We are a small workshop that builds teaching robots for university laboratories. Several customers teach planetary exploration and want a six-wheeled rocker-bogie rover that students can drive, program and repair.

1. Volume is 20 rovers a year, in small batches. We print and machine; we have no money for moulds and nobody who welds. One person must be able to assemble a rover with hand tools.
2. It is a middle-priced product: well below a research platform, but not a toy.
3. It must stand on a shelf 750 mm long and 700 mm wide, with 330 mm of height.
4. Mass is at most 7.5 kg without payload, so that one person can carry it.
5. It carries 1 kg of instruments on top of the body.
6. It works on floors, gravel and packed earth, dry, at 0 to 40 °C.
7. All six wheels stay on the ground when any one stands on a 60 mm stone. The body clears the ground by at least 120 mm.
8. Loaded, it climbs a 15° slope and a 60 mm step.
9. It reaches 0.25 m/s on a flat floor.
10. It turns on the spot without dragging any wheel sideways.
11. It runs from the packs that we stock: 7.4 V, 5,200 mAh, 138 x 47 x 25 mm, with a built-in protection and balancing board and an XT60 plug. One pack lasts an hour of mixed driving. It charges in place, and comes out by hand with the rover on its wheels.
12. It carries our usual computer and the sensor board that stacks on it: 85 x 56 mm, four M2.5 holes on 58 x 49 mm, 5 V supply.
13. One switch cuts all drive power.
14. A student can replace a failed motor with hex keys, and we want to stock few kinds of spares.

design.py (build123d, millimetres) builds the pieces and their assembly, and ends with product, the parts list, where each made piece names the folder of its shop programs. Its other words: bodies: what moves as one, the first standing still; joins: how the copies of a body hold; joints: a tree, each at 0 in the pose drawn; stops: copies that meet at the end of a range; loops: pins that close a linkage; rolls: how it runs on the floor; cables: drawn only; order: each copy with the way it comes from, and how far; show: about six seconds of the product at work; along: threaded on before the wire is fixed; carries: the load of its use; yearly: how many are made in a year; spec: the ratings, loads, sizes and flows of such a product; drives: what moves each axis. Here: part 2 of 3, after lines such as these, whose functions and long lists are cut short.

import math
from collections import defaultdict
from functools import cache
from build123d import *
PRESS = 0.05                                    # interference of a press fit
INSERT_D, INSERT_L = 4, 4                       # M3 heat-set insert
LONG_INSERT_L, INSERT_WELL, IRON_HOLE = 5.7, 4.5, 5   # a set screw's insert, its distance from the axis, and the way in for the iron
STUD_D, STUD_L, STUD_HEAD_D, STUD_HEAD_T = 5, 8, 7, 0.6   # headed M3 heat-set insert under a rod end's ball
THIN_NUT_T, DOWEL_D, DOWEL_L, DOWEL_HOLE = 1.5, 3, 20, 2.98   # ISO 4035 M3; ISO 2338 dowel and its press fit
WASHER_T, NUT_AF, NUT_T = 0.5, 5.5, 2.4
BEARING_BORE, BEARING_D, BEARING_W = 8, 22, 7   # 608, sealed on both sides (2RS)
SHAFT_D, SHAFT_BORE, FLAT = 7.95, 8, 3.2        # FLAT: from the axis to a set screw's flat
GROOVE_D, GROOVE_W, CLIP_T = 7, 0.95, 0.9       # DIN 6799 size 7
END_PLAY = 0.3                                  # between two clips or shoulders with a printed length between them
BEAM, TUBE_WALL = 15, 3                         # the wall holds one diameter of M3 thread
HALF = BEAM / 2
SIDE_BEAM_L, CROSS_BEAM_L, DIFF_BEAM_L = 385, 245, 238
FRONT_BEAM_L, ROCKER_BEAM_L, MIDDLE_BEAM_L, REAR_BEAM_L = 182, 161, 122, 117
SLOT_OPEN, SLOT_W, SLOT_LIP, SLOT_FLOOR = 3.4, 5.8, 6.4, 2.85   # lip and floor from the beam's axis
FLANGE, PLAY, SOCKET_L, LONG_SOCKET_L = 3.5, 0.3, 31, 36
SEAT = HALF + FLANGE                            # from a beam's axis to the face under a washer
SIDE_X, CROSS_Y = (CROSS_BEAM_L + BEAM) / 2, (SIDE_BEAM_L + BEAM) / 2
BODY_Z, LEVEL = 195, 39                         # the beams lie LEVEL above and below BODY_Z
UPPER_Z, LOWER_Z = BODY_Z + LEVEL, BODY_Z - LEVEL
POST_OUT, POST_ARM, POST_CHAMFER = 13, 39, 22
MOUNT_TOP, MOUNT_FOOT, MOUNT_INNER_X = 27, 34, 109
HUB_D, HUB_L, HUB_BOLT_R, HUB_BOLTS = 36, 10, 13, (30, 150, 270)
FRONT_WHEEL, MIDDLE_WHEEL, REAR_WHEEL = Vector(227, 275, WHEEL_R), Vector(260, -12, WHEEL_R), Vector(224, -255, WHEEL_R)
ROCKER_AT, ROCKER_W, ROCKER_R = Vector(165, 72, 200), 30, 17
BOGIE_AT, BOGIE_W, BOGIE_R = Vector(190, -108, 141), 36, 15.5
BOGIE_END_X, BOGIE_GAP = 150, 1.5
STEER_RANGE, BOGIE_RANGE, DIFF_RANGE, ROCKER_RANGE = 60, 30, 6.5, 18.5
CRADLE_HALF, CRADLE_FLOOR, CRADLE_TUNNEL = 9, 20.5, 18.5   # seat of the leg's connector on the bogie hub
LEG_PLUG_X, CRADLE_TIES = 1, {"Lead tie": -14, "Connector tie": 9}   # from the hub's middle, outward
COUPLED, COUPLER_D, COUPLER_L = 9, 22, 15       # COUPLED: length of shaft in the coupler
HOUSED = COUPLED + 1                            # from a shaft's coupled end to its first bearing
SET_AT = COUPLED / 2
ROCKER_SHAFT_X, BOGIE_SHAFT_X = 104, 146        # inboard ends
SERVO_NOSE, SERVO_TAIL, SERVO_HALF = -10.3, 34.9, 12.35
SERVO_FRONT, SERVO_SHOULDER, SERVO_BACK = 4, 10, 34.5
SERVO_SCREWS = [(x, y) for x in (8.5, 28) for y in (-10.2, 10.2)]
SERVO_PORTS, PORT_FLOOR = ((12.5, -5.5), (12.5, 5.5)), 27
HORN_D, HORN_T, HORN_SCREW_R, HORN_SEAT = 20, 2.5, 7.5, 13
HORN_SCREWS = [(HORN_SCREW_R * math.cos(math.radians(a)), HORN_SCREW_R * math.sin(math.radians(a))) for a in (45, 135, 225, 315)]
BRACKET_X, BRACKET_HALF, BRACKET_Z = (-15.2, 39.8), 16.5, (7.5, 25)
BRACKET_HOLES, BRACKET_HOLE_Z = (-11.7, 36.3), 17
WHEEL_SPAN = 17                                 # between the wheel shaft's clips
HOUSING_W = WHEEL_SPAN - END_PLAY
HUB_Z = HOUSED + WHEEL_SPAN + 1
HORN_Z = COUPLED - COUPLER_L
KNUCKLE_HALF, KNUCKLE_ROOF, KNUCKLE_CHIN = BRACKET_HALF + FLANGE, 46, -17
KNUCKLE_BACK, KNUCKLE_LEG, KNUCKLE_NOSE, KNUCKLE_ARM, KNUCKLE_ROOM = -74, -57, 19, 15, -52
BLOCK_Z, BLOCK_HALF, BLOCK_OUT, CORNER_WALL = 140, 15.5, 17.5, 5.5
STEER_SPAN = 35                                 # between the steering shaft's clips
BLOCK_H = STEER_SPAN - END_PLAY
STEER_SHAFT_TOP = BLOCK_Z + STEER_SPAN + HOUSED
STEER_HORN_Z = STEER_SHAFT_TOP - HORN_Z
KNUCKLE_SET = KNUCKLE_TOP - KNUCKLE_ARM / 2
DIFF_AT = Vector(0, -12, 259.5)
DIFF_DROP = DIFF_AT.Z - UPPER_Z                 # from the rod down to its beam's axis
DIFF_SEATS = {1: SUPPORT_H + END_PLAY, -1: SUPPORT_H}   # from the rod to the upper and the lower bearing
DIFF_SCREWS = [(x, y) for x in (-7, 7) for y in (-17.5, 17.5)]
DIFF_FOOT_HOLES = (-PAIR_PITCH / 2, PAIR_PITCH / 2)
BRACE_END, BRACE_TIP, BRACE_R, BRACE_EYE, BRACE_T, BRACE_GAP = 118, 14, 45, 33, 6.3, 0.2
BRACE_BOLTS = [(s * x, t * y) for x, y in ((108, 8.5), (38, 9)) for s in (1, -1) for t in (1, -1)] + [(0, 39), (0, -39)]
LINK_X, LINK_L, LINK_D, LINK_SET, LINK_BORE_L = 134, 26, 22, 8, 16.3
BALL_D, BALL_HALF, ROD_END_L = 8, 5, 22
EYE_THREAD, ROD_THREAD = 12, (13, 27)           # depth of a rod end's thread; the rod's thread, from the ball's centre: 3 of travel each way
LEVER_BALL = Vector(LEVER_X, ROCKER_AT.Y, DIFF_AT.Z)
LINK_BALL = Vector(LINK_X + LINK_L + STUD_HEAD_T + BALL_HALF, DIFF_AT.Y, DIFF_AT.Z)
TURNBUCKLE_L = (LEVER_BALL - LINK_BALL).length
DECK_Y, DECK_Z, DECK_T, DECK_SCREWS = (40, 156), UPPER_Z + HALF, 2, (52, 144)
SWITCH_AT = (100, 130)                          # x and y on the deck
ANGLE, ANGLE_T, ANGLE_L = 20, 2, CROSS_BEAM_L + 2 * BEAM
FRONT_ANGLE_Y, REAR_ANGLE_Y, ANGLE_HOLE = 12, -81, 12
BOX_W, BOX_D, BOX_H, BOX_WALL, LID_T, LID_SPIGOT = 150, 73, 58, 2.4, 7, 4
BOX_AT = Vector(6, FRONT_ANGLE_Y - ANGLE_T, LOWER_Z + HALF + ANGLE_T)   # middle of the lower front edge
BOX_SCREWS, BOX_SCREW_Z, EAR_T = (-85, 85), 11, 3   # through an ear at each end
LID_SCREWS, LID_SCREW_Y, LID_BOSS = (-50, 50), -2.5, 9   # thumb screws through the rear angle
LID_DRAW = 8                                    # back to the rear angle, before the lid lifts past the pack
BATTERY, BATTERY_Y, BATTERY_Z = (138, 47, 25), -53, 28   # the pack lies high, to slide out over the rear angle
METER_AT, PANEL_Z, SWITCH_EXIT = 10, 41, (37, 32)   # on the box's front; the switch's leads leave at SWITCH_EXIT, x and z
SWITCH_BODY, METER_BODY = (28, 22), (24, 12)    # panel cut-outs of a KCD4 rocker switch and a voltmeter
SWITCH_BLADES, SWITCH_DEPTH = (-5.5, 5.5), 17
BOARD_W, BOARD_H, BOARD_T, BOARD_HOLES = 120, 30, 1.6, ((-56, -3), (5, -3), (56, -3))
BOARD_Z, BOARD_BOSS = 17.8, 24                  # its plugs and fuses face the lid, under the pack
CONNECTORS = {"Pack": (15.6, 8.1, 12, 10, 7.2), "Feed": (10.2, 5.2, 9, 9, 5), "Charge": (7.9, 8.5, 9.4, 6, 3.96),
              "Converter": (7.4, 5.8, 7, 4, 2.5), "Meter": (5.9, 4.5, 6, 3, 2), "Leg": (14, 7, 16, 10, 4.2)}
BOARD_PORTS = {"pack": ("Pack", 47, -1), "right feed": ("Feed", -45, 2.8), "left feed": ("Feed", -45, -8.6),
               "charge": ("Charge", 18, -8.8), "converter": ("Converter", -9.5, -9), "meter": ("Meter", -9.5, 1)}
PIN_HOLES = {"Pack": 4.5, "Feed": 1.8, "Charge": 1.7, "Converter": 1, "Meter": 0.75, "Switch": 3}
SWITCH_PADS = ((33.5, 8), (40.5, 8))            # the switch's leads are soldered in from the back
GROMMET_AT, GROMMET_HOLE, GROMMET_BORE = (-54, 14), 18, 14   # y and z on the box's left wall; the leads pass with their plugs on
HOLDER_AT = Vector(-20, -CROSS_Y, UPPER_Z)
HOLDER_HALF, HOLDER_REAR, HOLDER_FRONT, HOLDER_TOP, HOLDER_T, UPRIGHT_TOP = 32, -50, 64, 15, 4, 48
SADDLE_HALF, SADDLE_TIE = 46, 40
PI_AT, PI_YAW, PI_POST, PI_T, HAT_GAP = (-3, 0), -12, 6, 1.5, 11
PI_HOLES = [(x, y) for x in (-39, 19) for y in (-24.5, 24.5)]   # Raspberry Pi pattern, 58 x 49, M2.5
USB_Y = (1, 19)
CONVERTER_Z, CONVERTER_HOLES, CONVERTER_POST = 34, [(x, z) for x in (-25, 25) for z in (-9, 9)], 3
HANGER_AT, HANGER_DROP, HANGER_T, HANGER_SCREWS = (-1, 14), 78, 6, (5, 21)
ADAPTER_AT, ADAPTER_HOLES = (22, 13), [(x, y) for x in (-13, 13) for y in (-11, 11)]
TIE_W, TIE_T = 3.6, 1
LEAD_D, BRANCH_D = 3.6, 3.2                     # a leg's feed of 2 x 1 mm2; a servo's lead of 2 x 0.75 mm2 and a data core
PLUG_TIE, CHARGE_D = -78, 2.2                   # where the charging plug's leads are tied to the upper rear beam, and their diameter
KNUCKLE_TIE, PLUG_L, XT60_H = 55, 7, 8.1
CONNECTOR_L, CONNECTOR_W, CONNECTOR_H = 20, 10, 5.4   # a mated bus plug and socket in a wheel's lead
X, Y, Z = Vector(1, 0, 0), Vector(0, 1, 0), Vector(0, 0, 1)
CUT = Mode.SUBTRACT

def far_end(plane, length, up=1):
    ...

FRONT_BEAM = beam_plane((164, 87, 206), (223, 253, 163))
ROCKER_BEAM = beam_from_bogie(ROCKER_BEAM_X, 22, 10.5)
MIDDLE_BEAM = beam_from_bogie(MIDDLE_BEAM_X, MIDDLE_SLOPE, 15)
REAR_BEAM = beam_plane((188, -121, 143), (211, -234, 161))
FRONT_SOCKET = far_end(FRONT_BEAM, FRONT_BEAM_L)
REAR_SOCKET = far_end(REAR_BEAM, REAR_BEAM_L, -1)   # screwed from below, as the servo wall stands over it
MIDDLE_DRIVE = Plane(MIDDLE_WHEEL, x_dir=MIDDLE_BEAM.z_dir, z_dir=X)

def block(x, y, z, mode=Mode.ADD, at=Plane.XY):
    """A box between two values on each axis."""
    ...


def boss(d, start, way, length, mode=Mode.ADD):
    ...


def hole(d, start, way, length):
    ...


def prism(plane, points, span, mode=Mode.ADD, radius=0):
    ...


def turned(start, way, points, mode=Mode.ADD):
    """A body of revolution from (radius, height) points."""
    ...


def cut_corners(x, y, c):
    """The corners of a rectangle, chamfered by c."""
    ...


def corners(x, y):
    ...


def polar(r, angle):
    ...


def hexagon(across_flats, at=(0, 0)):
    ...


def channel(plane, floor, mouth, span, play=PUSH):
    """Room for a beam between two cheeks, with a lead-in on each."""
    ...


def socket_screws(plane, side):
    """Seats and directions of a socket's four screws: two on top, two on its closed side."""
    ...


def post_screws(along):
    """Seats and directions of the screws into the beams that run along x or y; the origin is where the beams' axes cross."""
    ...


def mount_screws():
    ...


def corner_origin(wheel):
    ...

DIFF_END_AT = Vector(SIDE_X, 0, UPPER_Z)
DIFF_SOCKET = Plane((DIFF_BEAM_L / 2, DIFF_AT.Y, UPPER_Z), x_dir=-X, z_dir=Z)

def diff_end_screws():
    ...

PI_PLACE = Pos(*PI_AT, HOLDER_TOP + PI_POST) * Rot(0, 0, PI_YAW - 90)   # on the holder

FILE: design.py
@cache
def make_computer_holder():
    """The origin is on the axis of the beam that it straddles."""
    w, under, upright = HOLDER_HALF, HOLDER_TOP - HOLDER_T, HOLDER_FRONT - 3
    with BuildPart() as holder:
        prism(Plane.XY, cut_corners((-w, w), (HOLDER_REAR, HOLDER_FRONT + 3), 3), (under, HOLDER_TOP))
        block((-w, w), (HOLDER_FRONT, HOLDER_FRONT + 3), (under, HOLDER_TOP), CUT)
        prism(Plane.XZ, corners((-w, w), (under, UPRIGHT_TOP)), (-HOLDER_FRONT, -upright), radius=1.5)
        prism(Plane.YZ, [(upright, HOLDER_TOP), (upright - 4, HOLDER_TOP), (upright, HOLDER_TOP + 4)], (-w, w))
        block((-SADDLE_HALF, SADDLE_HALF), (-HALF, HALF), (HALF, HOLDER_TOP))
        block((-w, w), (-SEAT, SEAT), (-HALF + 2, under))
        channel(Plane.YZ, HALF, -HALF + 2, (-w, w), PLAY)
        # Seam down the middle of the upright
        prism(Plane.XY, [(-0.5, upright), (0.5, upright), (0, upright + 0.5)], (HOLDER_TOP + 4, UPRIGHT_TOP), CUT)
        for x, y in PI_HOLES:
            top = (PI_PLACE * Pos(x, y, 0)).position
            boss(7, (top.X, top.Y, under), Z, HOLDER_T + PI_POST)
            hole(2.1, top, -Z, 8)
        for x, z in CONVERTER_HOLES:
            boss(6, (x, HOLDER_FRONT, CONVERTER_Z + z), Y, CONVERTER_POST)
            hole(1.7, (x, upright, CONVERTER_Z + z), Y, 3 + CONVERTER_POST)
        for y in HANGER_SCREWS:
            hole(2.4, (HANGER_AT[0], HANGER_AT[1] + y, under), Z, HOLDER_T)
    return holder.part


@cache
def make_adapter_hanger():
    # Hangs under the holder, with z = 0 at its top
    depth, floor = sum(HANGER_SCREWS), -HANGER_DROP
    with BuildPart() as hanger:
        prism(Plane.XZ, [(-HANGER_T, 0), (-HANGER_T, floor), (ADAPTER_AT[0] + 16, floor), (ADAPTER_AT[0] + 16, floor + 3), (5, floor + 3), (0, floor + 16), (0, -17), (HANGER_T, -9), (HANGER_T, 0)], (-depth - 1, 1))
        for y in HANGER_SCREWS:
            hole(1.7, (0, y, 0), -Z, 7)
        for x, y in ADAPTER_HOLES:
            boss(6, (ADAPTER_AT[0] + x, ADAPTER_AT[1] + y, floor), Z, 6)
            hole(1.7, (ADAPTER_AT[0] + x, ADAPTER_AT[1] + y, floor), Z, 6)
        # Window for the USB lead
        prism(Plane.YZ, cut_corners((ADAPTER_AT[1] - 7, ADAPTER_AT[1] + 7), (floor + 4, floor + 15), 3), (-HANGER_T, 5.5), CUT)
    return hanger.part


@cache
def make_power_board():
    # Fuses and distribution between pack, switch, the two legs and the converter
    with BuildPart() as board:
        block((-BOARD_W / 2, BOARD_W / 2), (-BOARD_H / 2, BOARD_H / 2), (0, BOARD_T))
        for x, y in BOARD_HOLES:
            hole(2.7, (x, y, 0), Z, BOARD_T)
        for kind, x, y in BOARD_PORTS.values():
            for pole in (1, -1):
                hole(PIN_HOLES[kind], (x, y + pole * CONNECTORS[kind][4] / 2, 0), Z, BOARD_T)
        for x, y in SWITCH_PADS:
            hole(PIN_HOLES["Switch"], (x, y, 0), Z, BOARD_T)
    return board.part


# ---------------------------------------------------------------- bought pieces

def cap_screw(d, length, washer=False):
    """With a captive washer the origin is the washer's underside."""
    head, key, lift = {2: 3.8, 2.5: 4.5, 3: 5.5}[d] / 2, {2: 1.5, 2.5: 2, 3: 2.5}[d], WASHER_T * washer
    with BuildPart() as screw:
        turned((0, 0, 0), Z, [(0, lift - length), (d / 2, lift - length), (d / 2, 0), *([(3.5, 0), (3.5, lift)] if washer else []), (head, lift), (head, lift + d), (0, lift + d)])
        prism(Plane.XY, hexagon(key), (lift + 0.45 * d, lift + d), CUT)
    return screw.part


def make_set_screw():
    with BuildPart() as screw:
        turned((0, 0, 0), Z, [(0, -8), (1.15, -8), (1.5, -7.65), (1.5, 0), (0, 0)])
        prism(Plane.XY, hexagon(1.5), (-2, 0), CUT)
    return screw.part


def tapping_screw(length):
    with BuildPart() as screw:
        turned((0, 0, 0), Z, [(0, -length), (0.2, -length), (1.1, 1.75 - length), (1.1, 0), (2.1, 0), (2.1, 1), (1.4, 1.8), (0, 1.8)])
        block((-1, 1), (-0.25, 0.25), (0.8, 2), CUT)
        block((-0.25, 0.25), (-1, 1), (0.8, 2), CUT)
    return screw.part


def nut(height):
    with BuildPart() as part:
        prism(Plane.XY, hexagon(NUT_AF), (0, height))
        hole(3, (0, 0, 0), Z, height)
    return part.part


def insert(length):
    with BuildPart() as part:
        turned((0, 0, 0), Z, corners((1.5, INSERT_D / 2), (-length, 0)))
    return part.part


def make_headed_insert():
    """z = 0 is the underside of its head."""
    with BuildPart() as part:
        turned((0, 0, 0), Z, [(1.5, -STUD_L), (STUD_D / 2, -STUD_L), (STUD_D / 2, 0), (STUD_HEAD_D / 2, 0), (STUD_HEAD_D / 2, STUD_HEAD_T), (1.5, STUD_HEAD_T)])
    return part.part


def make_thumb_screw():
    with BuildPart() as screw:
        turned((0, 0, 0), Z, [(0, -6), (1.5, -6), (1.5, 0), (3, 0), (3, 5), (6, 5), (6, 7.5), (0, 7.5)])
    return screw.part


def make_dowel():
    with BuildPart() as dowel:
        boss(DOWEL_D, (0, 0, 0), Z, DOWEL_L)
        chamfer(dowel.edges().filter_by(GeomType.CIRCLE), 0.3)
    return dowel.part


def make_e_clip():
    """Open toward +x."""
    with BuildPart() as clip:
        turned((0, 0, 0), Z, corners((GROOVE_D / 2, 7), (0, CLIP_T)))
        prism(Plane.XY, [(0, -2.9), (2.5, -2.9), (8, -3.3), (8, 3.3), (2.5, 2.9), (0, 2.9)], (0, CLIP_T), CUT)
    return clip.part


def make_inner_ring():
    with BuildPart() as ring:
        half = [(BEARING_BORE / 2, 0), (6.25, 0), (6.25, 2), (5.6, 3)]
        turned((0, 0, 0), Z, half + [(r, BEARING_W - z) for r, z in reversed(half)])
    return ring.part


def make_outer_ring():
    half = [(5.63, 3.02), (6.5, 1.68), (6.5, 0.3), (9.3, 0.3), (9.3, 0), (BEARING_D / 2, 0)]
    with BuildPart() as ring:
        turned((0, 0, 0), Z, half + [(r, BEARING_W - z) for r, z in reversed(half)])
    return ring.part


def make_servo_case():
    with BuildPart() as case:
        prism(Plane.XY, cut_corners((SERVO_NOSE, SERVO_TAIL), (-SERVO_HALF, SERVO_HALF), 3.5), (SERVO_SHOULDER, SERVO_BACK))
        chamfer(case.edges().group_by(Axis.Z)[-1], 0.6)
        boss(HORN_D - 1, (0, 0, SERVO_FRONT), Z, SERVO_SHOULDER - SERVO_FRONT)
        prism(Plane.XY, corners((0, SERVO_TAIL - 1), (-7.7, 7.7)), (SERVO_FRONT, SERVO_SHOULDER), radius=3)
        hole(6.1, (0, 0, SERVO_FRONT), Z, 6)
        block((8, 17), (-13, 13), (SERVO_BACK - 3, SERVO_BACK), CUT)
        block((21, 31), (-8, 8), (SERVO_BACK - 0.4, SERVO_BACK), CUT)
        block((SERVO_NOSE, SERVO_NOSE + 4), (-1, 1), (SERVO_BACK - 2, SERVO_BACK), CUT)
        for x, y in SERVO_PORTS:
            block((x - 2.2, x + 2.2), (y - 4, y + 4), (PORT_FLOOR, SERVO_BACK), CUT)
        boss(6, (0, 0, SERVO_BACK), Z, 4)
        hole(2, (0, 0, SERVO_BACK), Z, 4)
        for x, y in SERVO_SCREWS:
            hole(2, (x, y, SERVO_SHOULDER), Z, 6)
        for x, y in ((4.5, -9.5), (4.5, 9.5), (28, -10), (28, 10)):
            hole(2.4, (x, y, SERVO_BACK), -Z, 2)
    return case.part


def make_servo_horn():
    with BuildPart() as horn:
        turned((0, 0, 0), Z, [(0, -1.8), (2.7, -1.8), (2.7, 0), (HORN_D / 2, 0), (HORN_D / 2, HORN_T), (4.5, HORN_T), (4.5, SERVO_FRONT - 0.1), (3, SERVO_FRONT - 0.1), (3, SERVO_FRONT + 5.9), (0, SERVO_FRONT + 5.9)])
        for x, y in HORN_SCREWS:
            hole(2, (x, y, 0), Z, HORN_T)
    return horn.part


def make_bus_plug():
    with BuildPart() as plug:
        Box(4.4 + PRESS, 8, PLUG_L, align=(Align.CENTER, Align.CENTER, Align.MIN))
        for y in (-2.5, 0, 2.5):
            hole(1.3, (0, y, PLUG_L), -Z, 2)
    return plug.part


def make_bus_connector():
    """A mated three-pin plug and socket in a lead, along x."""
    with BuildPart() as connector:
        block((-CONNECTOR_L / 2, CONNECTOR_L / 2), (-4, 4), (-2.2, 2.2))
        block((-CONNECTOR_L / 2, 2), (-CONNECTOR_W / 2, CONNECTOR_W / 2), (-CONNECTOR_H / 2, CONNECTOR_H / 2))
    return connector.part


def keyed(width, thickness):
    """A connector's section, with two corners cut so that it mates one way only; its pins lie along y."""
    x, y, key = thickness / 2, width / 2, thickness / 4
    return [(-x, y), (-x, key - y), (key - x, -y), (x - key, -y), (x, key - y), (x, y)]


def power_socket(kind):
    """z = 0 is its foot."""
    width, thickness, height, _, _ = CONNECTORS[kind]
    with BuildPart() as part:
        prism(Plane.XY, keyed(width, thickness), (0, height))
        prism(Plane.XY, keyed(width - 1.6, thickness - 1.6), (height * 0.4, height), CUT)
    return part.part


def power_plug(kind):
    """In the axes of its socket."""
    width, thickness, height, grip, _ = CONNECTORS[kind]
    with BuildPart() as part:
        prism(Plane.XY, keyed(width, thickness), (height, height + grip))
        prism(Plane.XY, keyed(width - 1.6 + PRESS, thickness - 1.6 + PRESS), (height * 0.4 + PLAY, height))
    return part.part


def make_rod_end():
    """The eye lies about z; the shank runs along +x."""
    with BuildPart() as end:
        boss(11, (0, 0, -1.75), Z, 3.5)
        turned((0, 0, 0), X, [(0, 4.5), (1.7, 4.5), (3.4, 11), (3.4, ROD_END_L - 5), (0, ROD_END_L - 5)])
        prism(Plane.YZ, hexagon(7), (ROD_END_L - 5, ROD_END_L))
        Sphere(BALL_D / 2 + 0.04, mode=CUT)
        hole(3, (ROD_END_L, 0, 0), -X, EYE_THREAD)
    return end.part


def make_rod_end_ball():
    with BuildPart() as ball:
        Sphere(BALL_D / 2)
        boss(4.6, (0, 0, -BALL_HALF), Z, 2 * BALL_HALF)
        hole(3.05, (0, 0, -BALL_HALF), Z, 2 * BALL_HALF)
    return ball.part


def make_turnbuckle_rod():
    """A right-hand thread at z = 0 and a left-hand one at the far end, with spanner flats between them."""
    tip, shoulder = ROD_THREAD
    half = [(0, tip), (1.5, tip), (1.5, shoulder), (2.2, shoulder + 0.7)]
    with BuildPart() as rod:
        turned((0, 0, 0), Z, half + [(r, TURNBUCKLE_L - z) for r, z in reversed(half)])
        for s in (1, -1):
            block((s * 1.75, s * 3), (-3, 3), (TURNBUCKLE_L / 2 - 4, TURNBUCKLE_L / 2 + 4), CUT)
    return rod.part


def make_battery():
    length, width, height = BATTERY
    with BuildPart() as pack:
        prism(Plane.YZ, corners((-width / 2, width / 2), (0, height)), (-length / 2, length / 2), radius=2)
    return pack.part


def make_switch():
    with BuildPart() as switch:
        block((-16, 16), (-12.5, 12.5), (0, 2.5))
        Box(*SWITCH_BODY, SWITCH_DEPTH, align=(Align.CENTER, Align.CENTER, Align.MAX))
        prism(Plane.XZ, [(-12, 2.5), (12, 2.5), (12, 8), (-12, 3.5)], (-9, 9))
        for x in SWITCH_BLADES:
            block((x - 0.4, x + 0.4), (-3.15, 3.15), (-SWITCH_DEPTH - 9, -SWITCH_DEPTH))   # 6.3 mm blade
    return switch.part


def make_voltmeter():
    with BuildPart() as meter:
        block((-14, 14), (-8, 8), (0, 2))
        Box(*METER_BODY, 10, align=(Align.CENTER, Align.CENTER, Align.MAX))
        block((-11, 11), (-5, 5), (1.6, 2), CUT)
    return meter.part


def make_grommet():
    inside, groove, lip = GROMMET_BORE / 2, GROMMET_HOLE / 2, GROMMET_HOLE / 2 + 1.5
    with BuildPart() as grommet:
        turned((0, 0, 0), Z, [(inside, -1.5), (lip, -1.5), (lip, 0), (groove, 0), (groove, BOX_WALL), (lip, BOX_WALL), (lip, BOX_WALL + 1.5), (inside, BOX_WALL + 1.5)])
    return grommet.part


def make_computer():
    """Raspberry Pi 3: x toward its sockets, z = 0 the board's underside."""
    with BuildPart() as pi:
        prism(Plane.XY, corners((-42.5, 42.5), (-28, 28)), (0, PI_T), radius=3)
        block((-35.4, 15.4), (22, 27), (PI_T, PI_T + 2.5))
        block((-22, -8), (-4, 10), (PI_T, PI_T + 1.5))
        block((-18, -3), (-29, -17.5), (PI_T, PI_T + 6))
        block((-35.5, -28), (-29, -23), (PI_T, PI_T + 3))
        boss(6, (11, -17, PI_T + 2.9), -Y, 13)
        block((-44.5, -30), (-5.5, 5.5), (-1.5, 0))
        for x, y in PI_HOLES:
            hole(2.75, (x, y, 0), Z, PI_T)
    return pi.part


def make_usb_socket():
    with BuildPart() as shell:
        block((-17, 0), (-7.2, 7.2), (0, 15.5))
        for z in (1.5, 9):
            block((-10, 0), (-6, 6), (z, z + 4.6), CUT)   # USB type A
    return shell.part


def make_network_socket():
    with BuildPart() as shell:
        block((-21, 0), (-8, 8), (0, 13.5))
        block((-14, 0), (-6, 6), (3.5, 11.5), CUT)   # RJ45
        block((-14, 0), (-3, 3), (1, 3.5), CUT)
    return shell.part


def make_sensor_board():
    """Navio2, in the computer's axes."""
    with BuildPart() as hat:
        prism(Plane.XY, corners((-42.5, 22.5), (-28, 28)), (0, PI_T), radius=3)
        block((-35.4, 15.4), (22, 27), (2.5 - HAT_GAP, PI_T + 1.5))
        block((-41, -33.5), (-19, 19), (PI_T, PI_T + 2.5))
        with Locations((-37.25, 0, PI_T + 2.5)), GridLocations(2.54, 2.54, 3, 14):
            Box(0.7, 0.7, 6, align=(Align.CENTER, Align.CENTER, Align.MIN))
        block((2, 14), (5, 17), (PI_T, PI_T + 2.5))
        boss(6, (9, -6, PI_T), Z, 6)
        hole(3.5, (9, -6, PI_T + 2), Z, 4)
        for x, length in ((-29, 9), (-18, 9), (-7, 7), (8, 9)):
            block((x - length / 2, x + length / 2), (-28, -22), (PI_T, PI_T + 4.3))
        for x, y in ((-22, -10), (-20, 2), (-12, -5), (-10, 10), (-25, 13), (-4, -14)):
            block((x - 2, x + 2), (y - 2, y + 2), (PI_T, PI_T + 1))
        for x, y in PI_HOLES:
            hole(2.75, (x, y, 0), Z, PI_T)
    return hat.part


def make_spacer():
    with BuildPart() as spacer:
        prism(Plane.XY, hexagon(4.5), (0, HAT_GAP))
        boss(2.5, (0, 0, 0), -Z, 7)
        hole(2.5, (0, 0, HAT_GAP), -Z, 7)
    return spacer.part


def make_converter():
    with BuildPart() as module:
        block((-31, 31), (-14, 14), (0, BOARD_T))
        block((3, 13), (9, 14), (BOARD_T, 12))
        block((2, 12), (-9, 1), (BOARD_T, 6))
        for s in (1, -1):
            block((s * 23, s * 31), (-5, 5), (BOARD_T, 11.5))
            boss(8, (s * 17.5, -9, BOARD_T), Z, 11)
        for x, y in CONVERTER_HOLES:
            hole(2.4, (x, y, 0), Z, BOARD_T)
    return module.part


def make_choke():
    with BuildPart() as choke:
        with BuildSketch(Plane.XZ):
            with Locations((6.5, 4)):
                RectangleRounded(6, 8, 2.4)
        revolve(axis=Axis.Z)
    return choke.part


def make_bus_adapter():
    with BuildPart() as adapter:
        block((-16, 17), (-14, 14), (0, BOARD_T))
        block((10, 18), (-5.5, 5.5), (BOARD_T, 12))
        block((-16, -10), (-4, 4), (BOARD_T, 4.6))
        block((-6, 2), (-3, 3), (BOARD_T, 3.2))
        for s in (1, -1):
            block((-5, 5), (s * 7.3, s * 13.7), (BOARD_T, 6.5))
            block((-4, 4), (s * 8.3, s * 12.7), (BOARD_T + 0.5, 6.5), CUT)
            hole(3, (14, s * 2.5, 12), -Z, 2)
        for x, y in ADAPTER_HOLES:
            hole(2.4, (x, y, 0), Z, BOARD_T)
    return adapter.part


def make_usb_plug():
    with BuildPart() as plug:
        block((-10, 2), (-6, 6), (-2.3 - PRESS / 2, 2.3 + PRESS / 2))
        prism(Plane.XY, [(2, -8), (19, -8), (25, -4), (25, 4), (19, 8), (2, 8)], (-4, 4), radius=1.5)
        turned((25, 0, 0), X, [(0, 0), (3.4, 0), (2.6, 9), (0, 9)])
    return plug.part


def make_charging_plug():
    """XT60, lying on z = 0; its leads leave along +x, and minus is on the bevelled side."""
    with BuildPart() as plug:
        prism(Plane.YZ, [(-7.8, 0), (5.3, 0), (7.8, 2.5), (7.8, XT60_H - 2.5), (5.3, XT60_H), (-7.8, XT60_H)], (-HALF, HALF))
        for y in (-3.6, 3.6):
            hole(3.5, (-HALF, y, XT60_H / 2), X, 8)
    return plug.part


def cable_tie(loop, head, tail):
    """A band round the points of loop, with its head on the +y side at height head."""
    y = max(p[0] for p in loop)
    with BuildPart() as tie:
        with BuildSketch(Plane.YZ):
            inside = Polygon(*loop, align=None)
            offset(amount=TIE_T, kind=Kind.INTERSECTION)
            add(inside, mode=CUT)
        extrude(amount=TIE_W / 2, both=True)
        block((-2.6, 2.6), (y + 0.3, y + 4.5), (head - 2.5, head + 2.5))
        block((-TIE_W / 2, TIE_W / 2), (y + 4.5, y + 4.5 + tail), (head - TIE_T / 2, head + TIE_T / 2))
    return tie.part


def beam_loop(room):
    return [(-HALF, -HALF), (HALF, -HALF), (HALF, HALF), (room, HALF + LEAD_D + 0.3), (-room, HALF + LEAD_D + 0.3), (-HALF, HALF)]


def make_beam_tie():
    """Round a beam and the lead on its upper face."""
    return cable_tie(beam_loop(1.2), 4, 9)


def make_harness_tie():
    """Round a beam and two leads side by side."""
    return cable_tie(beam_loop(LEAD_D), 4, 9)


def cradle_tie(width, top):
    """Through a tunnel of the bogie hub's cradle, and over what lies on it."""
    w, rim = CRADLE_HALF, CRADLE_FLOOR + 1
    return cable_tie([(-w, CRADLE_TUNNEL), (w, CRADLE_TUNNEL), (w, rim), (width / 2, top), (-width / 2, top), (-w, rim)], CRADLE_FLOOR, 3)


def make_connector_tie():
    return cradle_tie(CONNECTORS["Leg"][0], CRADLE_FLOOR + CONNECTORS["Leg"][1])


def make_lead_tie():
    return cradle_tie(2 * LEAD_D, CRADLE_FLOOR + 1.3 + LEAD_D)


def make_frame_tie():
    """Round an upper and a lower beam."""
    return cable_tie(corners((-HALF, HALF), (-LEVEL - HALF, LEVEL + HALF)), LEVEL + 4, 16)


def make_saddle_tie():
    return cable_tie(corners((-HALF, HALF), (-HALF, HOLDER_TOP)), 6, 18)


def make_computer_tie():
    """Round computer and sensor board, and over the pins of their header."""
    top = 2 * PI_T + HAT_GAP
    return cable_tie([(-28, 0), (28, 0), (28, top), (27, top + 1.5), (22, top + 1.5), (-28, top)], 6, 14)


def make_plug_tie():
    """Round a beam and the charging plug's two leads on its front face."""
    over = HALF + CHARGE_D + 0.2
    return cable_tie([(-HALF, -HALF), (HALF, -HALF), (over, -CHARGE_D), (over, CHARGE_D), (HALF, HALF), (-HALF, HALF)], 0, 9)


def make_knuckle_tie():
    """Round a knuckle's leg and the connector on its back."""
    leg = KNUCKLE_LEG - KNUCKLE_BACK
    return cable_tie([(-KNUCKLE_HALF, -leg), (KNUCKLE_HALF, -leg), (KNUCKLE_HALF, 0), (CONNECTOR_W / 2, CONNECTOR_H), (-CONNECTOR_W / 2, CONNECTOR_H), (-KNUCKLE_HALF, 0)], -4, 8)


# ---------------------------------------------------------------- where the copies stand, and in which order they go in

PLACES, BODIES, JOINS, ORDER = defaultdict(list), defaultdict(list, body=[]), [], []
JOINTS, DRIVES, STOPS, LOOPS, CABLES, ROLLING = [], [], [], [], [], []
SIDES = {1: "right", -1: "left"}
SCREW = "Screw M3x8"


def put(piece, place, body="body"):
    PLACES[piece].append(place.location if isinstance(place, Plane) else place)
    BODIES[body].append(name := f"{piece}-{len(PLACES[piece])}")
    return name


def on(s, point):
    """A point or direction of the right side, taken to side s."""
    x, y, z = point
    return Vector(s * x, y, z)


def axes_on(s, plane):
    return Plane(on(s, plane.origin), x_dir=on(s, plane.x_dir), z_dir=on(s, plane.z_dir))


def local(plane, x=0, y=0, z=0):
    return plane.from_local_coords((x, y, z))


def step(names, way=None, travel=30):
    names = [names] if isinstance(names, str) else list(names)
    return {"put": names} if way is None else {"put": names, "from": tuple(way), "travel": travel}


def group(name, steps):
    ORDER.append({"group": name, "steps": steps})
    return "@" + name


def fasten(seats, body="body", piece=SCREW, travel=12):
    """Screws on their seats; those that go the same way make one step."""
    ways = defaultdict(list)
    for seat, out in seats:
        ways[tuple(round(v, 6) for v in out)].append(put(piece, Plane(seat, z_dir=out), body))
    return [step(names, way, travel) for way, names in ways.items()]


def set_inserts(mouths, host, body, piece="Insert", travel=6):
    steps = fasten(mouths, body, piece, travel)
    JOINS.extend([name, host, "press"] for s in steps for name in s["put"])
    return steps


def bore_insert(on_axis, out, host, body):
    """A set screw's insert, which comes straight across the bore."""
    return set_inserts([(on_axis + out * INSERT_WELL, -out)], host, body, "Long insert", 32)[0]


def stud_insert(face, out, host, body):
    return set_inserts([(face, out)], host, body, "Headed insert", STUD_L + 2)[0]


def set_screw(on_axis, out, body):
    # Set with thread locker
    return step(put("Set screw", Plane(on_axis + out * (FLAT + 8), z_dir=out), body), out, 22)


def bearing(face, inward, housing, housing_body, shaft, shaft_body):
    outer, inner = (put(ring, Plane(face, z_dir=inward), body) for ring, body in (("Bearing outer ring", housing_body), ("Bearing inner ring", shaft_body)))
    JOINS.append([outer, housing, "press"])
    return step([outer, inner], -inward, 16)


def bearing_pair(start, way, length, *hosts):
    return [bearing(start, way, *hosts), bearing(start + way * length, -way, *hosts)]


def e_clip(face, out, open_side, body):
    return step(put("E-clip", Plane(face, x_dir=-open_side, z_dir=out), body), open_side, 25)


def beam_tie(plane, s, at, body, beam):
    along = plane.x_dir if plane.y_dir.X * s >= 0 else -plane.x_dir
    return tie("Beam tie", Plane(local(plane, at), x_dir=along, z_dir=plane.z_dir), body, beam)


def tie(piece, place, body, *round_these):
    name = put(piece, place, body)
    JOINS.extend([name, other, "tie"] for other in round_these)
    return {"put": [name], "in_place": "tied"}


def plug_in(place, socket_of, body):
    name = put("Bus plug", place, body)
    JOINS.append([name, socket_of, "press"])
    return step(name, place.z_dir, 8)


def mate(kind, place, body="body"):
    pair = [put(f"{kind} {half}", place, body) for half in ("socket", "plug")]
    JOINS.append([*pair, "press"])
    return pair


def hinge(name, parent, at, axis, **words):
    JOINTS.append({"name": name, "type": "hinge", "on": parent, "moves": name, "at": tuple(at), "axis": tuple(axis), **words})


def cable(d, finish, *stations):
    """Stations are (body, point) or (body, point, direction); between given directions the lead runs smoothly."""
    points = [Vector(station[1]) for station in stations]
    ways = [Vector(station[2]) if len(station) > 2 else (points[min(k + 1, len(points) - 1)] - points[k]).normalized() + (points[k] - points[max(k - 1, 0)]).normalized()
            if 0 < k < len(points) - 1 else points[min(k + 1, len(points) - 1)] - points[max(k - 1, 0)] for k, station in enumerate(stations)]
    CABLES.append({"d": d, "finish": finish, "through": [[station[0], tuple(p), tuple(w.normalized())] for station, p, w in zip(stations, points, ways)]})


def servo_module(joint, body, servo, side, flat, plugged):
    """Servo, bracket and coupler, built aside. servo: its axes; side: the bracket's mounting face; flat: the way to the shaft's flat; plugged: the port in use."""
    back, front = servo.z_dir, -servo.z_dir
    bracket, case, horn = put("Servo bracket", servo, body), put("Servo case", servo, body), put("Servo horn", servo, joint)
    coupler = put("Coupler", Plane(servo.origin, x_dir=flat, z_dir=front), joint)
    with_insert = group(f"{joint} coupler", [step(coupler), bore_insert(servo.origin + front * (COUPLER_L - COUPLED + SET_AT), flat, coupler, joint)])
    # 0.6 N m lasting, and 1.7 N m at 2.4 A stalled on 7.4 V
    DRIVES.append({"joint": joint, "by": [case, horn], "rated": 0.6, "peak": 1.7, "speed": 330})
    return group(f"{joint} servo", [
        step(bracket),
        *set_inserts([(local(servo, x, side * BRACKET_HALF, BRACKET_HOLE_Z), servo.y_dir * side) for x in BRACKET_HOLES], bracket, body),
        step([case, horn], back, 30),
        *fasten([(local(servo, x, y, BRACKET_Z[0]), front) for x, y in SERVO_SCREWS], body, "Screw M2x8"),
        step(with_insert, front, 10),
        # These screws take the whole thickness of the horn as sold
        *fasten([(local(servo, x, y, -HORN_SEAT), front) for x, y in HORN_SCREWS], joint, "Screw M2x16", 20),
        plug_in(Plane(local(servo, *SERVO_PORTS[plugged], PORT_FLOOR), x_dir=servo.x_dir, z_dir=back), case, body)])


def port(servo, k):
    return local(servo, *SERVO_PORTS[k], PORT_FLOOR + PLUG_L)


def drive_servo(drive):
    return Plane(local(drive, z=HORN_Z), x_dir=drive.x_dir, z_dir=-drive.z_dir)

def wheel_drive(joint, body, knuckle, drive, hand=1):
    """Bearings, shaft, servo and hub in a knuckle, and the wheel that goes on last. hand * y is the knuckle's open side."""
    out, open_side = drive.z_dir, drive.y_dir * hand
    turning = Plane(drive.origin, x_dir=open_side, z_dir=out)
    shaft_copy, hub = put("Wheel shaft", turning, joint), put("Hub", turning.offset(HUB_Z), joint)
    module = servo_module(joint, body, drive_servo(drive), hand, open_side, 0)
    with_inserts = group(f"{joint} hub", [step(hub), bore_insert(local(drive, z=HUB_Z + HUB_L / 2), open_side, hub, joint),
                                          *set_inserts([(local(turning, *polar(HUB_BOLT_R, a), HUB_Z), -out) for a in HUB_BOLTS], hub, joint)])
    wheel = put("Wheel", turning, joint)
    hinge(joint, body, drive.origin, -X)
    ROLLING.append([joint, wheel])
    WHEEL_STEPS.extend([step(wheel, out, 110), *fasten([(local(turning, *polar(HUB_BOLT_R, a), HUB_Z + HUB_L + 6), out) for a in HUB_BOLTS], joint, "Screw M3x16", 22)])
    return [*bearing_pair(local(drive, z=HOUSED), out, HOUSING_W, knuckle, body, shaft_copy, joint),
            step(shaft_copy, out, 35),
            e_clip(local(drive, z=HOUSED), -out, open_side, joint),
            e_clip(local(drive, z=HOUSED + WHEEL_SPAN), out, open_side, joint),
            {"put": [module], "path": [tuple(out * -(COUPLED + 0.5)), tuple(open_side * 45)]},
            *fasten([(local(drive, x, -hand * KNUCKLE_HALF, HORN_Z - BRACKET_HOLE_Z), -open_side) for x in BRACKET_HOLES], body),
            set_screw(local(drive, z=SET_AT), open_side, joint),
            step(with_inserts, out, 25),
            set_screw(local(drive, z=HUB_Z + HUB_L / 2), open_side, joint)]


def socket_steps(s, plane, side, body, travel=14):
    return fasten([(on(s, seat), on(s, out)) for seat, out in socket_screws(plane, side)], body, travel=travel)


def steered_corner(s, end, body, wheel, beam_end, tail):
    """A corner on its beam, with steering servo and driven knuckle. Gives the back of its steering servo's plug, and its steps."""
    joint, out, foot = f"{SIDES[s]} {end} steering", X * s, on(s, corner_origin(wheel))
    drive = Plane(on(s, wheel), x_dir=Z, z_dir=out)
    servo = Plane((foot.X, foot.Y, STEER_HORN_Z), x_dir=Y * tail, z_dir=Z)
    cross, across = local(drive, KNUCKLE_SET), drive.y_dir
    block_copy, knuckle = put(f"{SIDES[s].title()} {end} corner", Pos(foot), body), put("Steering knuckle", drive, joint)
    shaft_copy = put("Steering shaft", Plane((foot.X, foot.Y, STEER_SHAFT_TOP), x_dir=out, z_dir=-Z), joint)
    # The servo turns through 240 degrees; the controller keeps to this range
    hinge(joint, body, foot, Z, range=[-STEER_RANGE, STEER_RANGE])
    outboard = 0 if s * tail > 0 else 1
    module = servo_module(joint, body, servo, s * tail, out, outboard)
    driven = group(f"{joint} knuckle", [step(knuckle), bore_insert(cross, across, knuckle, joint), *wheel_drive(f"{SIDES[s]} {end} wheel", joint, knuckle, drive)])
    lying = Plane(local(drive, KNUCKLE_TIE - 4, 0, KNUCKLE_BACK - CONNECTOR_H / 2), x_dir=-Z, z_dir=-out)
    connector = put("Bus connector", lying, joint)
    TIE_STEPS.extend([step(connector, -out, 10), tie("Knuckle tie", Plane(local(drive, KNUCKLE_TIE, 0, KNUCKLE_BACK), x_dir=Z, z_dir=-out), joint, knuckle, connector)])
    # The wheel's lead is spliced on behind the steering servo's plug, so that no contact carries two servos; it hangs in a loop that takes the steering's range
    at = lambda x, y, z: on(s, (wheel.X + x, wheel.Y + tail * y, z))
    plug = port(servo, outboard)
    cable(BRANCH_D, "black rubber", (body, plug - out * 2, Z), (body, at(-12, 9, 238)), (body, at(-29, 3, 217)), (body, at(-29, -2, 175)),
          (joint, at(-46, -8, 152)), (joint, at(-69, -3, 141)), (joint, local(lying, -CONNECTOR_L / 2), -Z))
    cable(BRANCH_D, "black rubber", (joint, local(lying, CONNECTOR_L / 2), -Z), (joint, at(-73, 0, 85)), (joint, at(-59, 0, 74)), (joint, port(drive_servo(drive), 0), out))
    return plug + out * 2, [
        step(block_copy, on(s, -beam_end.x_dir), 40),
        *socket_steps(s, beam_end, -1, body, 25),
        *bearing_pair(foot, Z, BLOCK_H, block_copy, body, shaft_copy, joint),
        step(shaft_copy, -Z, 50),
        e_clip(foot, -Z, out, joint),
        e_clip(foot + Z * STEER_SPAN, Z, out, joint),
        step(module, Z, 45),
        *fasten([(local(servo, x, 0, BRACKET_HOLE_Z) - out * (BRACKET_HALF + CORNER_WALL), -out) for x in BRACKET_HOLES], body, "Screw M3x10"),
        set_screw(Vector(foot.X, foot.Y, STEER_SHAFT_TOP - SET_AT), out, joint),
        step(driven, -Z, 20),
        *fasten([(cross + across * (FLAT + 16), across)], joint, "Bolt M3x16", 20)]


def suspension(s):
    """One side's rocker and bogie, built aside."""
    side, out = SIDES[s], X * s
    rocker, bogie = f"{side} rocker", f"{side} bogie"
    pivot, knee = on(s, ROCKER_AT), on(s, BOGIE_AT)
    hinge(rocker, "body", pivot, X, range=[-ROCKER_RANGE, ROCKER_RANGE], holds_by="load", lifted=True)
    hinge(bogie, rocker, knee, X, range=[-BOGIE_RANGE, BOGIE_RANGE], holds_by="load", lifted=True)
    joint, end, hub = put(f"{side.title()} rocker", Pos(pivot), rocker), put(f"{side.title()} bogie end", Pos(knee), rocker), put(f"{side.title()} bogie hub", Pos(knee), bogie)
    STOPS.extend({"joint": bogie, "at": at, "between": [hub, end]} for at in (-BOGIE_RANGE, BOGIE_RANGE))
    # The rockers' stops end the differential's swing too, so a twist goes into the body and not through the bar
    STOPS.extend({"joint": rocker, "at": at, "between": [joint, ROCKER_MOUNTS[s]]} for at in (-ROCKER_RANGE, ROCKER_RANGE))
    front, upper, middle, rear = (axes_on(s, plane) for plane in (FRONT_BEAM, ROCKER_BEAM, MIDDLE_BEAM, REAR_BEAM))
    beams = [put(*words) for words in (("Front beam", front, rocker), ("Rocker beam", upper, rocker), ("Middle beam", middle, bogie), ("Rear beam", rear, bogie))]
    pin = put("Bogie shaft", Plane((s * BOGIE_SHAFT_X, knee.Y, knee.Z), z_dir=out), rocker)

    front_plug, front_steps = steered_corner(s, "front", rocker, FRONT_WHEEL, FRONT_SOCKET, -1)
    rear_plug, rear_steps = steered_corner(s, "rear", bogie, REAR_WHEEL, REAR_SOCKET, 1)
    drive = axes_on(s, MIDDLE_DRIVE)
    fixed = put(f"{side.title()} fixed knuckle", drive, bogie)
    middle_drive = group(f"{side} middle drive", [step(fixed), *wheel_drive(f"{side} middle wheel", bogie, fixed, drive, s)])
    whole_bogie = group(f"{side} bogie unit", [
        step(hub), *bearing_pair(knee - out * BOGIE_W / 2, out, BOGIE_W, hub, bogie, pin, rocker),
        step(beams[2], middle.x_dir, 40), *socket_steps(s, MIDDLE_BEAM, -1, bogie),
        step(middle_drive, middle.x_dir, 45), *socket_steps(s, far_end(MIDDLE_BEAM, MIDDLE_BEAM_L), -1, bogie),
        step(beams[3], rear.x_dir, 40), *socket_steps(s, REAR_BEAM, 1, bogie), *rear_steps])
    whole = group(f"{side} suspension", [
        step(joint), stud_insert(on(s, LEVER_BALL) - Z * (BALL_HALF + STUD_HEAD_T), Z, joint, rocker),
        *bearing_pair(pivot - out * ROCKER_W / 2, out, ROCKER_W, joint, rocker, ROCKER_SHAFTS[s], "body"),
        step(beams[0], front.x_dir, 40), *socket_steps(s, FRONT_BEAM, 1, rocker), *front_steps,
        step(beams[1], -upper.x_dir, 45), *socket_steps(s, far_end(ROCKER_BEAM, ROCKER_BEAM_L), -1, rocker),
        step(end, -upper.x_dir, 45), *socket_steps(s, ROCKER_BEAM, 1, rocker),
        step(pin, out, 30), e_clip(Vector(s * BOGIE_END_X, knee.Y, knee.Z), -out, -Y, rocker),
        step(whole_bogie, out, 60), e_clip(knee + out * (BOGIE_W / 2 + END_PLAY), out, Z, rocker)])

    below = Plane(middle.origin, x_dir=middle.x_dir, z_dir=-middle.z_dir)
    ties = ((front, 48, rocker, beams[0]), (front, 128, rocker, beams[0]), (upper, 50, rocker, beams[1]), (upper, 108, rocker, beams[1]), (rear, 52, bogie, beams[3]),
            (below, 42, bogie, beams[2]), (below, 68, bogie, beams[2]))
    TIE_STEPS.extend(beam_tie(plane, -s if plane is below else s, *words) for plane, *words in ties)
    under = [(body, local(plane, at, 0, HALF + LEAD_D / 2 + 0.1), plane.x_dir) for plane, at, body, _ in ties]
    _, thickness, height, grip, pitch = CONNECTORS["Leg"]
    branch = Plane(knee + out * (LEG_PLUG_X + height) + Z * (CRADLE_FLOOR + thickness / 2), x_dir=Z, z_dir=-out)
    leg_socket, leg_plug = mate("Leg", branch, bogie)
    TIE_STEPS.extend([step(group(f"{side} leg connector", [step(leg_socket), step(leg_plug, -out, 12)]), Z, 20),
                      *[tie(piece, Pos(knee + out * x), bogie, hub, *[leg_socket] * (x > 0)) for piece, x in CRADLE_TIES.items()]])
    p = lambda *point: on(s, point)
    cable(BRANCH_D, "white plastic", (bogie, branch.origin + Y * pitch, out), (bogie, p(218, -95, 169)), (bogie, p(208, -84, 177)), (rocker, p(186, -88, 184)), (rocker, p(168, -74, 176)),
          under[2], under[3], (rocker, p(178, 16, 202)), (rocker, p(194, 45, 198)), (rocker, p(199, 78, 206)), (rocker, p(188, 106, 216)), under[0], under[1],
          (rocker, p(217, 224, 190)), (rocker, p(227, 225, 222)), (rocker, p(233, 246, 240)), (rocker, front_plug, -Z))
    cable(BRANCH_D, "black rubber", (bogie, branch.origin - Y * pitch, out), (bogie, p(217, -123, 165)), (bogie, p(206, -148, 166)), under[4], (bogie, p(211, -197, 178)), (bogie, p(222, -205, 218)),
          (bogie, p(230, -226, 239)), (bogie, rear_plug, -Z))
    cable(BRANCH_D, "black rubber", (bogie, branch.origin, out), (bogie, p(219, -106, 153)), (bogie, p(216, -100, 128)), (bogie, p(202, -82, 114)), under[5], under[6],
          (bogie, p(196, -23, 90)), (bogie, p(200, -12, 74)), (bogie, port(drive_servo(drive), 0), out))
    BRANCHES[s] = local(branch, z=height + grip)
    return [step(whole, out, 60), e_clip(pivot + out * (ROCKER_W / 2 + END_PLAY), out, Z, "body")]


def side_frame(s):
    """Two slotted beams with their nuts, the rocker mount and two posts, built aside."""
    out, at = X * s, Vector(s * SIDE_X, ROCKER_AT.Y, ROCKER_AT.Z)
    mount = ROCKER_MOUNTS[s] = put("Rocker mount", Plane(at, x_dir=out, z_dir=Z))
    ROCKER_SHAFTS[s] = put("Rocker shaft", Plane((s * ROCKER_SHAFT_X, at.Y, at.Z), z_dir=out))
    on_mount = [(at + on(s, seat), on(s, way)) for seat, way in mount_screws()]
    on_posts = [post_seats(s, t, Y) for t in (1, -1)]
    rows = [seats[k:k + n] for seats, n in ((on_mount, 3), (on_posts[0], 2), (on_posts[1], 2), (diff_end_seats(s), 3), (angle_seats(s), 1), (deck_seats(s), 1)) for k in range(0, len(seats), n)]
    steps = [step(mount)]
    for z in (UPPER_Z, LOWER_Z):
        beam, loose = put("Side beam", Pos(s * SIDE_X, 0, z) * Rot(0, 0, 90)), []
        for row in (row for row in rows if abs(row[0][0].Z - z) < BEAM):
            way = row[0][1]
            lips = [seat + way * (SLOT_LIP - (seat - Vector(s * SIDE_X, 0, z)).dot(way)) for seat, _ in row]
            nuts = [put("Nut", Plane(lip - way * NUT_T, x_dir=Y, z_dir=way)) for lip in lips]
            if len(row) > 1:
                clip = put({2: "Two-nut clip", 3: "Three-nut clip"}[len(row)], Plane((lips[0] + lips[-1]) / 2, x_dir=Y, z_dir=way))
                nuts = [group(f"loaded {clip}", [step(clip), step(nuts, way, 6)])]
            loose += nuts
        SIDE_BEAMS[s, z] = beam
        steps.append(step(group(f"{SIDES[s]} {'upper' if z > BODY_Z else 'lower'} beam", [step(beam), step(loose, Y, SIDE_BEAM_L)]), Z * (1 if z > BODY_Z else -1), 20))
    steps += fasten(on_mount)
    for t, seats in zip((1, -1), on_posts):
        # The front posts stand upside down
        x_dir = {(1, 1): Y, (-1, 1): -X, (1, -1): -Y, (-1, -1): -X}[s, t]
        post = put("Corner post", Plane((s * SIDE_X, t * CROSS_Y, BODY_Z), x_dir=x_dir, z_dir=Z * -t))
        steps += [step(post, Y * t, 40), *fasten(seats)]
    return group(f"{SIDES[s]} frame", steps + [step(ROCKER_SHAFTS[s], out, 50), e_clip(Vector(s * MOUNT_INNER_X, at.Y, at.Z), -out, Y, "body")])


def post_seats(s, t, along):
    flip = lambda v: Vector(s * v.X, t * v.Y, v.Z)
    return [(flip(Vector(SIDE_X, CROSS_Y, BODY_Z) + seat), flip(way)) for seat, way in post_screws(along)]


def diff_end_seats(s):
    return [(on(s, DIFF_END_AT + seat), on(s, way)) for seat, way in diff_end_screws()]


def angle_seats(s):
    return [(Vector(s * SIDE_X, y, BOX_AT.Z), Z) for y in (FRONT_ANGLE_Y - ANGLE_HOLE, REAR_ANGLE_Y + ANGLE_HOLE)]


def deck_seats(s):
    return [(Vector(s * SIDE_X, y, DECK_Z + DECK_T), Z) for y in DECK_SCREWS]


def body_frame():
    right, left = side_frame(1), side_frame(-1)
    for t in (1, -1):
        for level in (1, -1):
            along = X * (t * level)
            CROSS_BEAMS[t, level] = put("Cross beam", Plane(Vector(0, t * CROSS_Y, BODY_Z + level * LEVEL) - along * CROSS_BEAM_L / 2, x_dir=along, z_dir=Z * level))
    return [step(right), step(CROSS_BEAMS.values(), -X, 40), *fasten(post_seats(1, 1, X) + post_seats(1, -1, X)),
            step(left, -X, 40), *fasten(post_seats(-1, 1, X) + post_seats(-1, -1, X))]


def in_box(x, y, z):
    return BOX_AT + Vector(x, y, z)


POWER_BOARD = Plane(in_box(0, -BOX_WALL - BOARD_BOSS, BOARD_Z), x_dir=X, z_dir=-Y)
PORTS = {name: Plane(local(POWER_BOARD, x, y), x_dir=-X, z_dir=Y) if name == "meter" else Plane(local(POWER_BOARD, x, y, BOARD_T), x_dir=X, z_dir=-Y)
         for name, (_, x, y) in BOARD_PORTS.items()}


def power_supply():
    """The angles, and on them the box with pack, power board and voltmeter."""
    at, board = in_box, POWER_BOARD
    angles = [put("Front angle", Pos(0, FRONT_ANGLE_Y, LOWER_Z + HALF) * Rot(0, 0, 180)), put("Rear angle", Pos(0, REAR_ANGLE_Y, LOWER_Z + HALF))]
    box = put("Battery box", Pos(BOX_AT))
    panel = put("Voltmeter", Plane(at(METER_AT, 0, PANEL_Z), x_dir=X, z_dir=Y))
    grommet = put("Grommet", Plane(at(-BOX_W / 2, *GROMMET_AT), z_dir=X))
    front_grommet = put("Grommet", Plane(at(SWITCH_EXIT[0], 0, SWITCH_EXIT[1]), z_dir=-Y))
    JOINS.append([panel, box, "press"])
    bare, lid = put("Power board", board), put("Box lid", Pos(at(0, -BOX_D, 0)))
    pairs = {name: mate(kind, PORTS[name]) for name, (kind, _, _) in BOARD_PORTS.items()}
    JOINS.extend([pair[0], bare, "solder"] for pair in pairs.values())
    meter = pairs.pop("meter")
    fitted = group("fitted board", [step(bare), step([pair[0] for pair in pairs.values()], -Y, 5), step(meter[0], Y, 5), step(meter[1], Y, 8)])
    loaded = group("loaded box", [
        step(box), step(panel, Y, 30), step(grommet, -X, 8), step(front_grommet, Y, 8),
        step(fitted, -Y, 60), *fasten([(local(board, x, y, BOARD_T), -Y) for x, y in BOARD_HOLES], piece="Tapping screw", travel=55),
        step([pair[1] for pair in pairs.values()], -Y, 45)])
    closing = group("lid", [step(lid), *set_inserts([(at(x, LID_SCREW_Y - BOX_D, 0), -Z) for x in LID_SCREWS], lid, "body")])
    # Lid and pack come out by hand with the rover on its wheels, which lays the fuses open
    return [step(angles, X, 290), *fasten(angle_seats(1) + angle_seats(-1), piece="Screw M3x6"),
            step(loaded, Z, 90), *fasten([(at(x, ANGLE_T, BOX_SCREW_Z), Y) for x in BOX_SCREWS]), *fasten([(at(x, -EAR_T, BOX_SCREW_Z), -Y) for x in BOX_SCREWS], piece="Nut"),
            step(put("Battery", Pos(at(0, BATTERY_Y, BATTERY_Z))), -Y, 50), {"put": [closing], "path": [(0, -LID_DRAW, 0), (0, 0, 80)]},
            *fasten([(at(x, LID_SCREW_Y - BOX_D, -ANGLE_T), -Z) for x in LID_SCREWS], piece="Thumb screw")]


def differential():
    bar, at = "differential", lambda x, y, z: DIFF_AT + Vector(x, y, z)
    hinge(bar, "body", DIFF_AT, Z, range=[-DIFF_RANGE, DIFF_RANGE], holds_by="load", lifted=True)
    rod = put("Differential rod", Plane(DIFF_AT, x_dir=Z, z_dir=X), bar)
    support, dowel = put("Rod support", Pos(DIFF_AT), bar), put("Dowel", Pos(at(0, 0, -DOWEL_L / 2)), bar)
    halves = [put("Brace half", Plane(DIFF_AT, x_dir=X, z_dir=Z * k), bar) for k in (1, -1)]
    upper, lower = put("Upper housing", Pos(DIFF_AT)), put("Lower housing", Pos(DIFF_AT))
    JOINS.append([dowel, support, "press"])
    face = BRACE_GAP + BRACE_T
    # The brace's nuts, the links' screws and the rod ends' bolts take thread locker
    steps = [step(rod), step(support, X, 160), step(dowel, Z, 25), step(halves[0], Z), step(halves[1], -Z),
             *fasten([(at(x, y, face), Z) for x, y in BRACE_BOLTS], bar, "Screw M3x16", 20),
             *fasten([(at(x, y, -face), -Z) for x, y in BRACE_BOLTS], bar, "Nut")]
    for s in SIDES:
        link = put("Link", Plane(at(s * LINK_X, 0, 0), x_dir=Z, z_dir=X * s), bar)
        screw_at = at(s * (LINK_X + LINK_SET), 0, 0)
        with_inserts = group(f"{SIDES[s]} link", [step(link), bore_insert(screw_at, Z, link, bar), stud_insert(at(s * (LINK_X + LINK_L), 0, 0), X * s, link, bar)])
        steps += [step(with_inserts, X * s, 20), *fasten([(screw_at + Z * (SHAFT_D / 2 + 8), Z)], bar, "Bolt M3x8")]
    whole_bar = group("differential bar", steps)
    cap = group("differential cap", [step(upper), bearing(at(0, 0, DIFF_SEATS[1]), Z, upper, "body", support, bar)])
    steps = [step(put("Differential beam", Pos(-DIFF_BEAM_L / 2, DIFF_AT.Y, UPPER_Z))), step(lower, Z, 20),
             *fasten([(at(x, k * SEAT, -DIFF_DROP), Y * k) for k in (1, -1) for x in DIFF_FOOT_HOLES]),
             *set_inserts([(at(x, y, 0), Z) for x, y in DIFF_SCREWS], lower, "body"), bearing(at(0, 0, -DIFF_SEATS[-1]), -Z, lower, "body", support, bar)]
    for s in SIDES:
        end = put(f"{SIDES[s].title()} differential end", Pos(on(s, DIFF_END_AT)))
        steps += [step(end, X * s, 40), *socket_steps(s, DIFF_SOCKET, 1, "body")]
    return [step(group("differential beam", steps), Z, 25), *fasten(diff_end_seats(1) + diff_end_seats(-1)),
            step(whole_bar, Z, 30), step(cap, Z, 25), *fasten([(at(x, y, FLANGE), Z) for x, y in DIFF_SCREWS], travel=20)]


def turnbuckle(s):
    """From the rocker's lever to the differential's link, on a ball at each end."""
    body, rocker = f"{SIDES[s]} turnbuckle", f"{SIDES[s]} rocker"
    lever, link = on(s, LEVER_BALL), on(s, LINK_BALL)
    along = (link - lever).normalized()
    eyes = [put(piece, Plane(at, x_dir=way, z_dir=up), body) for piece, at, way, up in (("Rod end", lever, along, Z), ("Left-hand rod end", link, -along, along.cross(Z)))]
    balls = [put(piece, Plane(at, z_dir=way), host) for piece, at, way, host in (("Rod end ball", lever, Z, rocker), ("Left-hand rod end ball", link, X * s, "differential"))]
    nuts = [put(piece, Plane(at + way * ROD_END_L, z_dir=way), body) for piece, at, way in (("Lock nut", lever, along), ("Left-hand lock nut", link, -along))]
    JOINTS.append({"name": body, "type": "ball", "on": rocker, "moves": body, "at": tuple(lever), "axis": tuple(along)})
    LOOPS.append({"between": [body, "differential"], "type": "ball", "at": tuple(link), "axis": tuple(along)})
    whole = group(f"{body} unit", [step(put("Turnbuckle rod", Plane(lever, z_dir=along), body)), step(nuts[0], -along, 12), step(nuts[1], along, 12),
                                   step([eyes[0], balls[0]], -along, 12), step([eyes[1], balls[1]], along, 12)])
    return [step(whole, Z, 25), *fasten([(lever + Z * BALL_HALF, Z)], rocker, "Bolt M3x16", 20), *fasten([(link + X * s * BALL_HALF, X * s)], "differential", "Bolt M3x16", 20)]


PI = Plane(Pos(HOLDER_AT) * PI_PLACE)
CONVERTER = Plane(HOLDER_AT + Vector(0, HOLDER_FRONT + CONVERTER_POST, CONVERTER_Z), x_dir=-X, z_dir=Y)
HANGER = Plane(HOLDER_AT + Vector(*HANGER_AT, HOLDER_TOP - HOLDER_T), x_dir=X, z_dir=Z)
ADAPTER = Plane(local(HANGER, *ADAPTER_AT, 6 - HANGER_DROP), x_dir=X, z_dir=Z)
USB_PLUG = Plane(local(PI, 44.5, USB_Y[1], PI_T + 11.3), x_dir=PI.x_dir, z_dir=Z)
CHARGING_PLUG = Plane((-SIDE_X, POST_ARM + 8 - CROSS_Y, UPPER_Z + HALF), x_dir=X, z_dir=Z)


def electronics():
    """The holder with computer, sensor board, converter and bus adapter, tied to the upper rear beam."""
    holder, adapter, converter, pi = put("Computer holder", Pos(HOLDER_AT)), put("Bus adapter", ADAPTER), put("Converter", CONVERTER), put("Computer", PI)
    choke = put("Choke", CONVERTER.location * Pos(-10, 5, BOARD_T))
    sockets = [put(piece, PI.location * Pos(44.5, y, PI_T)) for piece, y in (("USB socket", USB_Y[0]), ("USB socket", USB_Y[1]), ("Network socket", -17.75))]
    plug, charging, sensors = put("USB plug", USB_PLUG), put("Charging plug", CHARGING_PLUG), put("Sensor board", PI.offset(PI_T + HAT_GAP))
    JOINS.append([plug, sockets[1], "press"])
    hung = group("hung adapter", [
        step(put("Adapter hanger", HANGER)), step(adapter, X, 45), *fasten([(local(ADAPTER, x, y, BOARD_T), Z) for x, y in ADAPTER_HOLES], piece="Tapping screw"),
        *[plug_in(Plane(local(ADAPTER, 0, s * 10.5, BOARD_T + 0.5), x_dir=Y, z_dir=Z), adapter, "body") for s in SIDES]])
    loaded = group("loaded holder", [
        step(holder), step(hung, -Z, 20), *fasten([(local(HANGER, 0, y, HOLDER_T), Z) for y in HANGER_SCREWS], piece="Long tapping screw"),
        step([converter, choke], Y), *fasten([(local(CONVERTER, x, y, BOARD_T), Y) for x, y in CONVERTER_HOLES], piece="Tapping screw", travel=20),
        step([pi, *sockets], Z), *fasten([(local(PI, x, y, PI_T), Z) for x, y in PI_HOLES], piece="Spacer", travel=25),
        step(sensors, Z), *fasten([(local(PI, x, y, 2 * PI_T + HAT_GAP), Z) for x, y in PI_HOLES], piece="Screw M2.5x6")])
    return [step(loaded, Z, 100), *[tie("Saddle tie", Pos(HOLDER_AT + X * s * SADDLE_TIE) * Rot(0, 0, 180), "body", holder, CROSS_BEAMS[-1, 1]) for s in SIDES],
            tie("Computer tie", PI, "body", pi, sensors), step(plug, PI.x_dir, 15), step(charging, Z, 20),
            tie("Plug tie", Pos(PLUG_TIE, -CROSS_Y, UPPER_Z), "body", CROSS_BEAMS[-1, 1])]


def deck():
    """The instruments' deck, with the switch in its front corner."""
    sheet = put("Deck", Pos(0, 0, DECK_Z))
    switch = put("Switch", Plane((*SWITCH_AT, DECK_Z + DECK_T), x_dir=X, z_dir=Z))
    JOINS.append([switch, sheet, "press"])
    fitted = group("fitted deck", [step(sheet), step(switch, Z, 30)])
    return [step(fitted, Z, 40), *fasten(deck_seats(1) + deck_seats(-1), piece="Screw M3x6")]
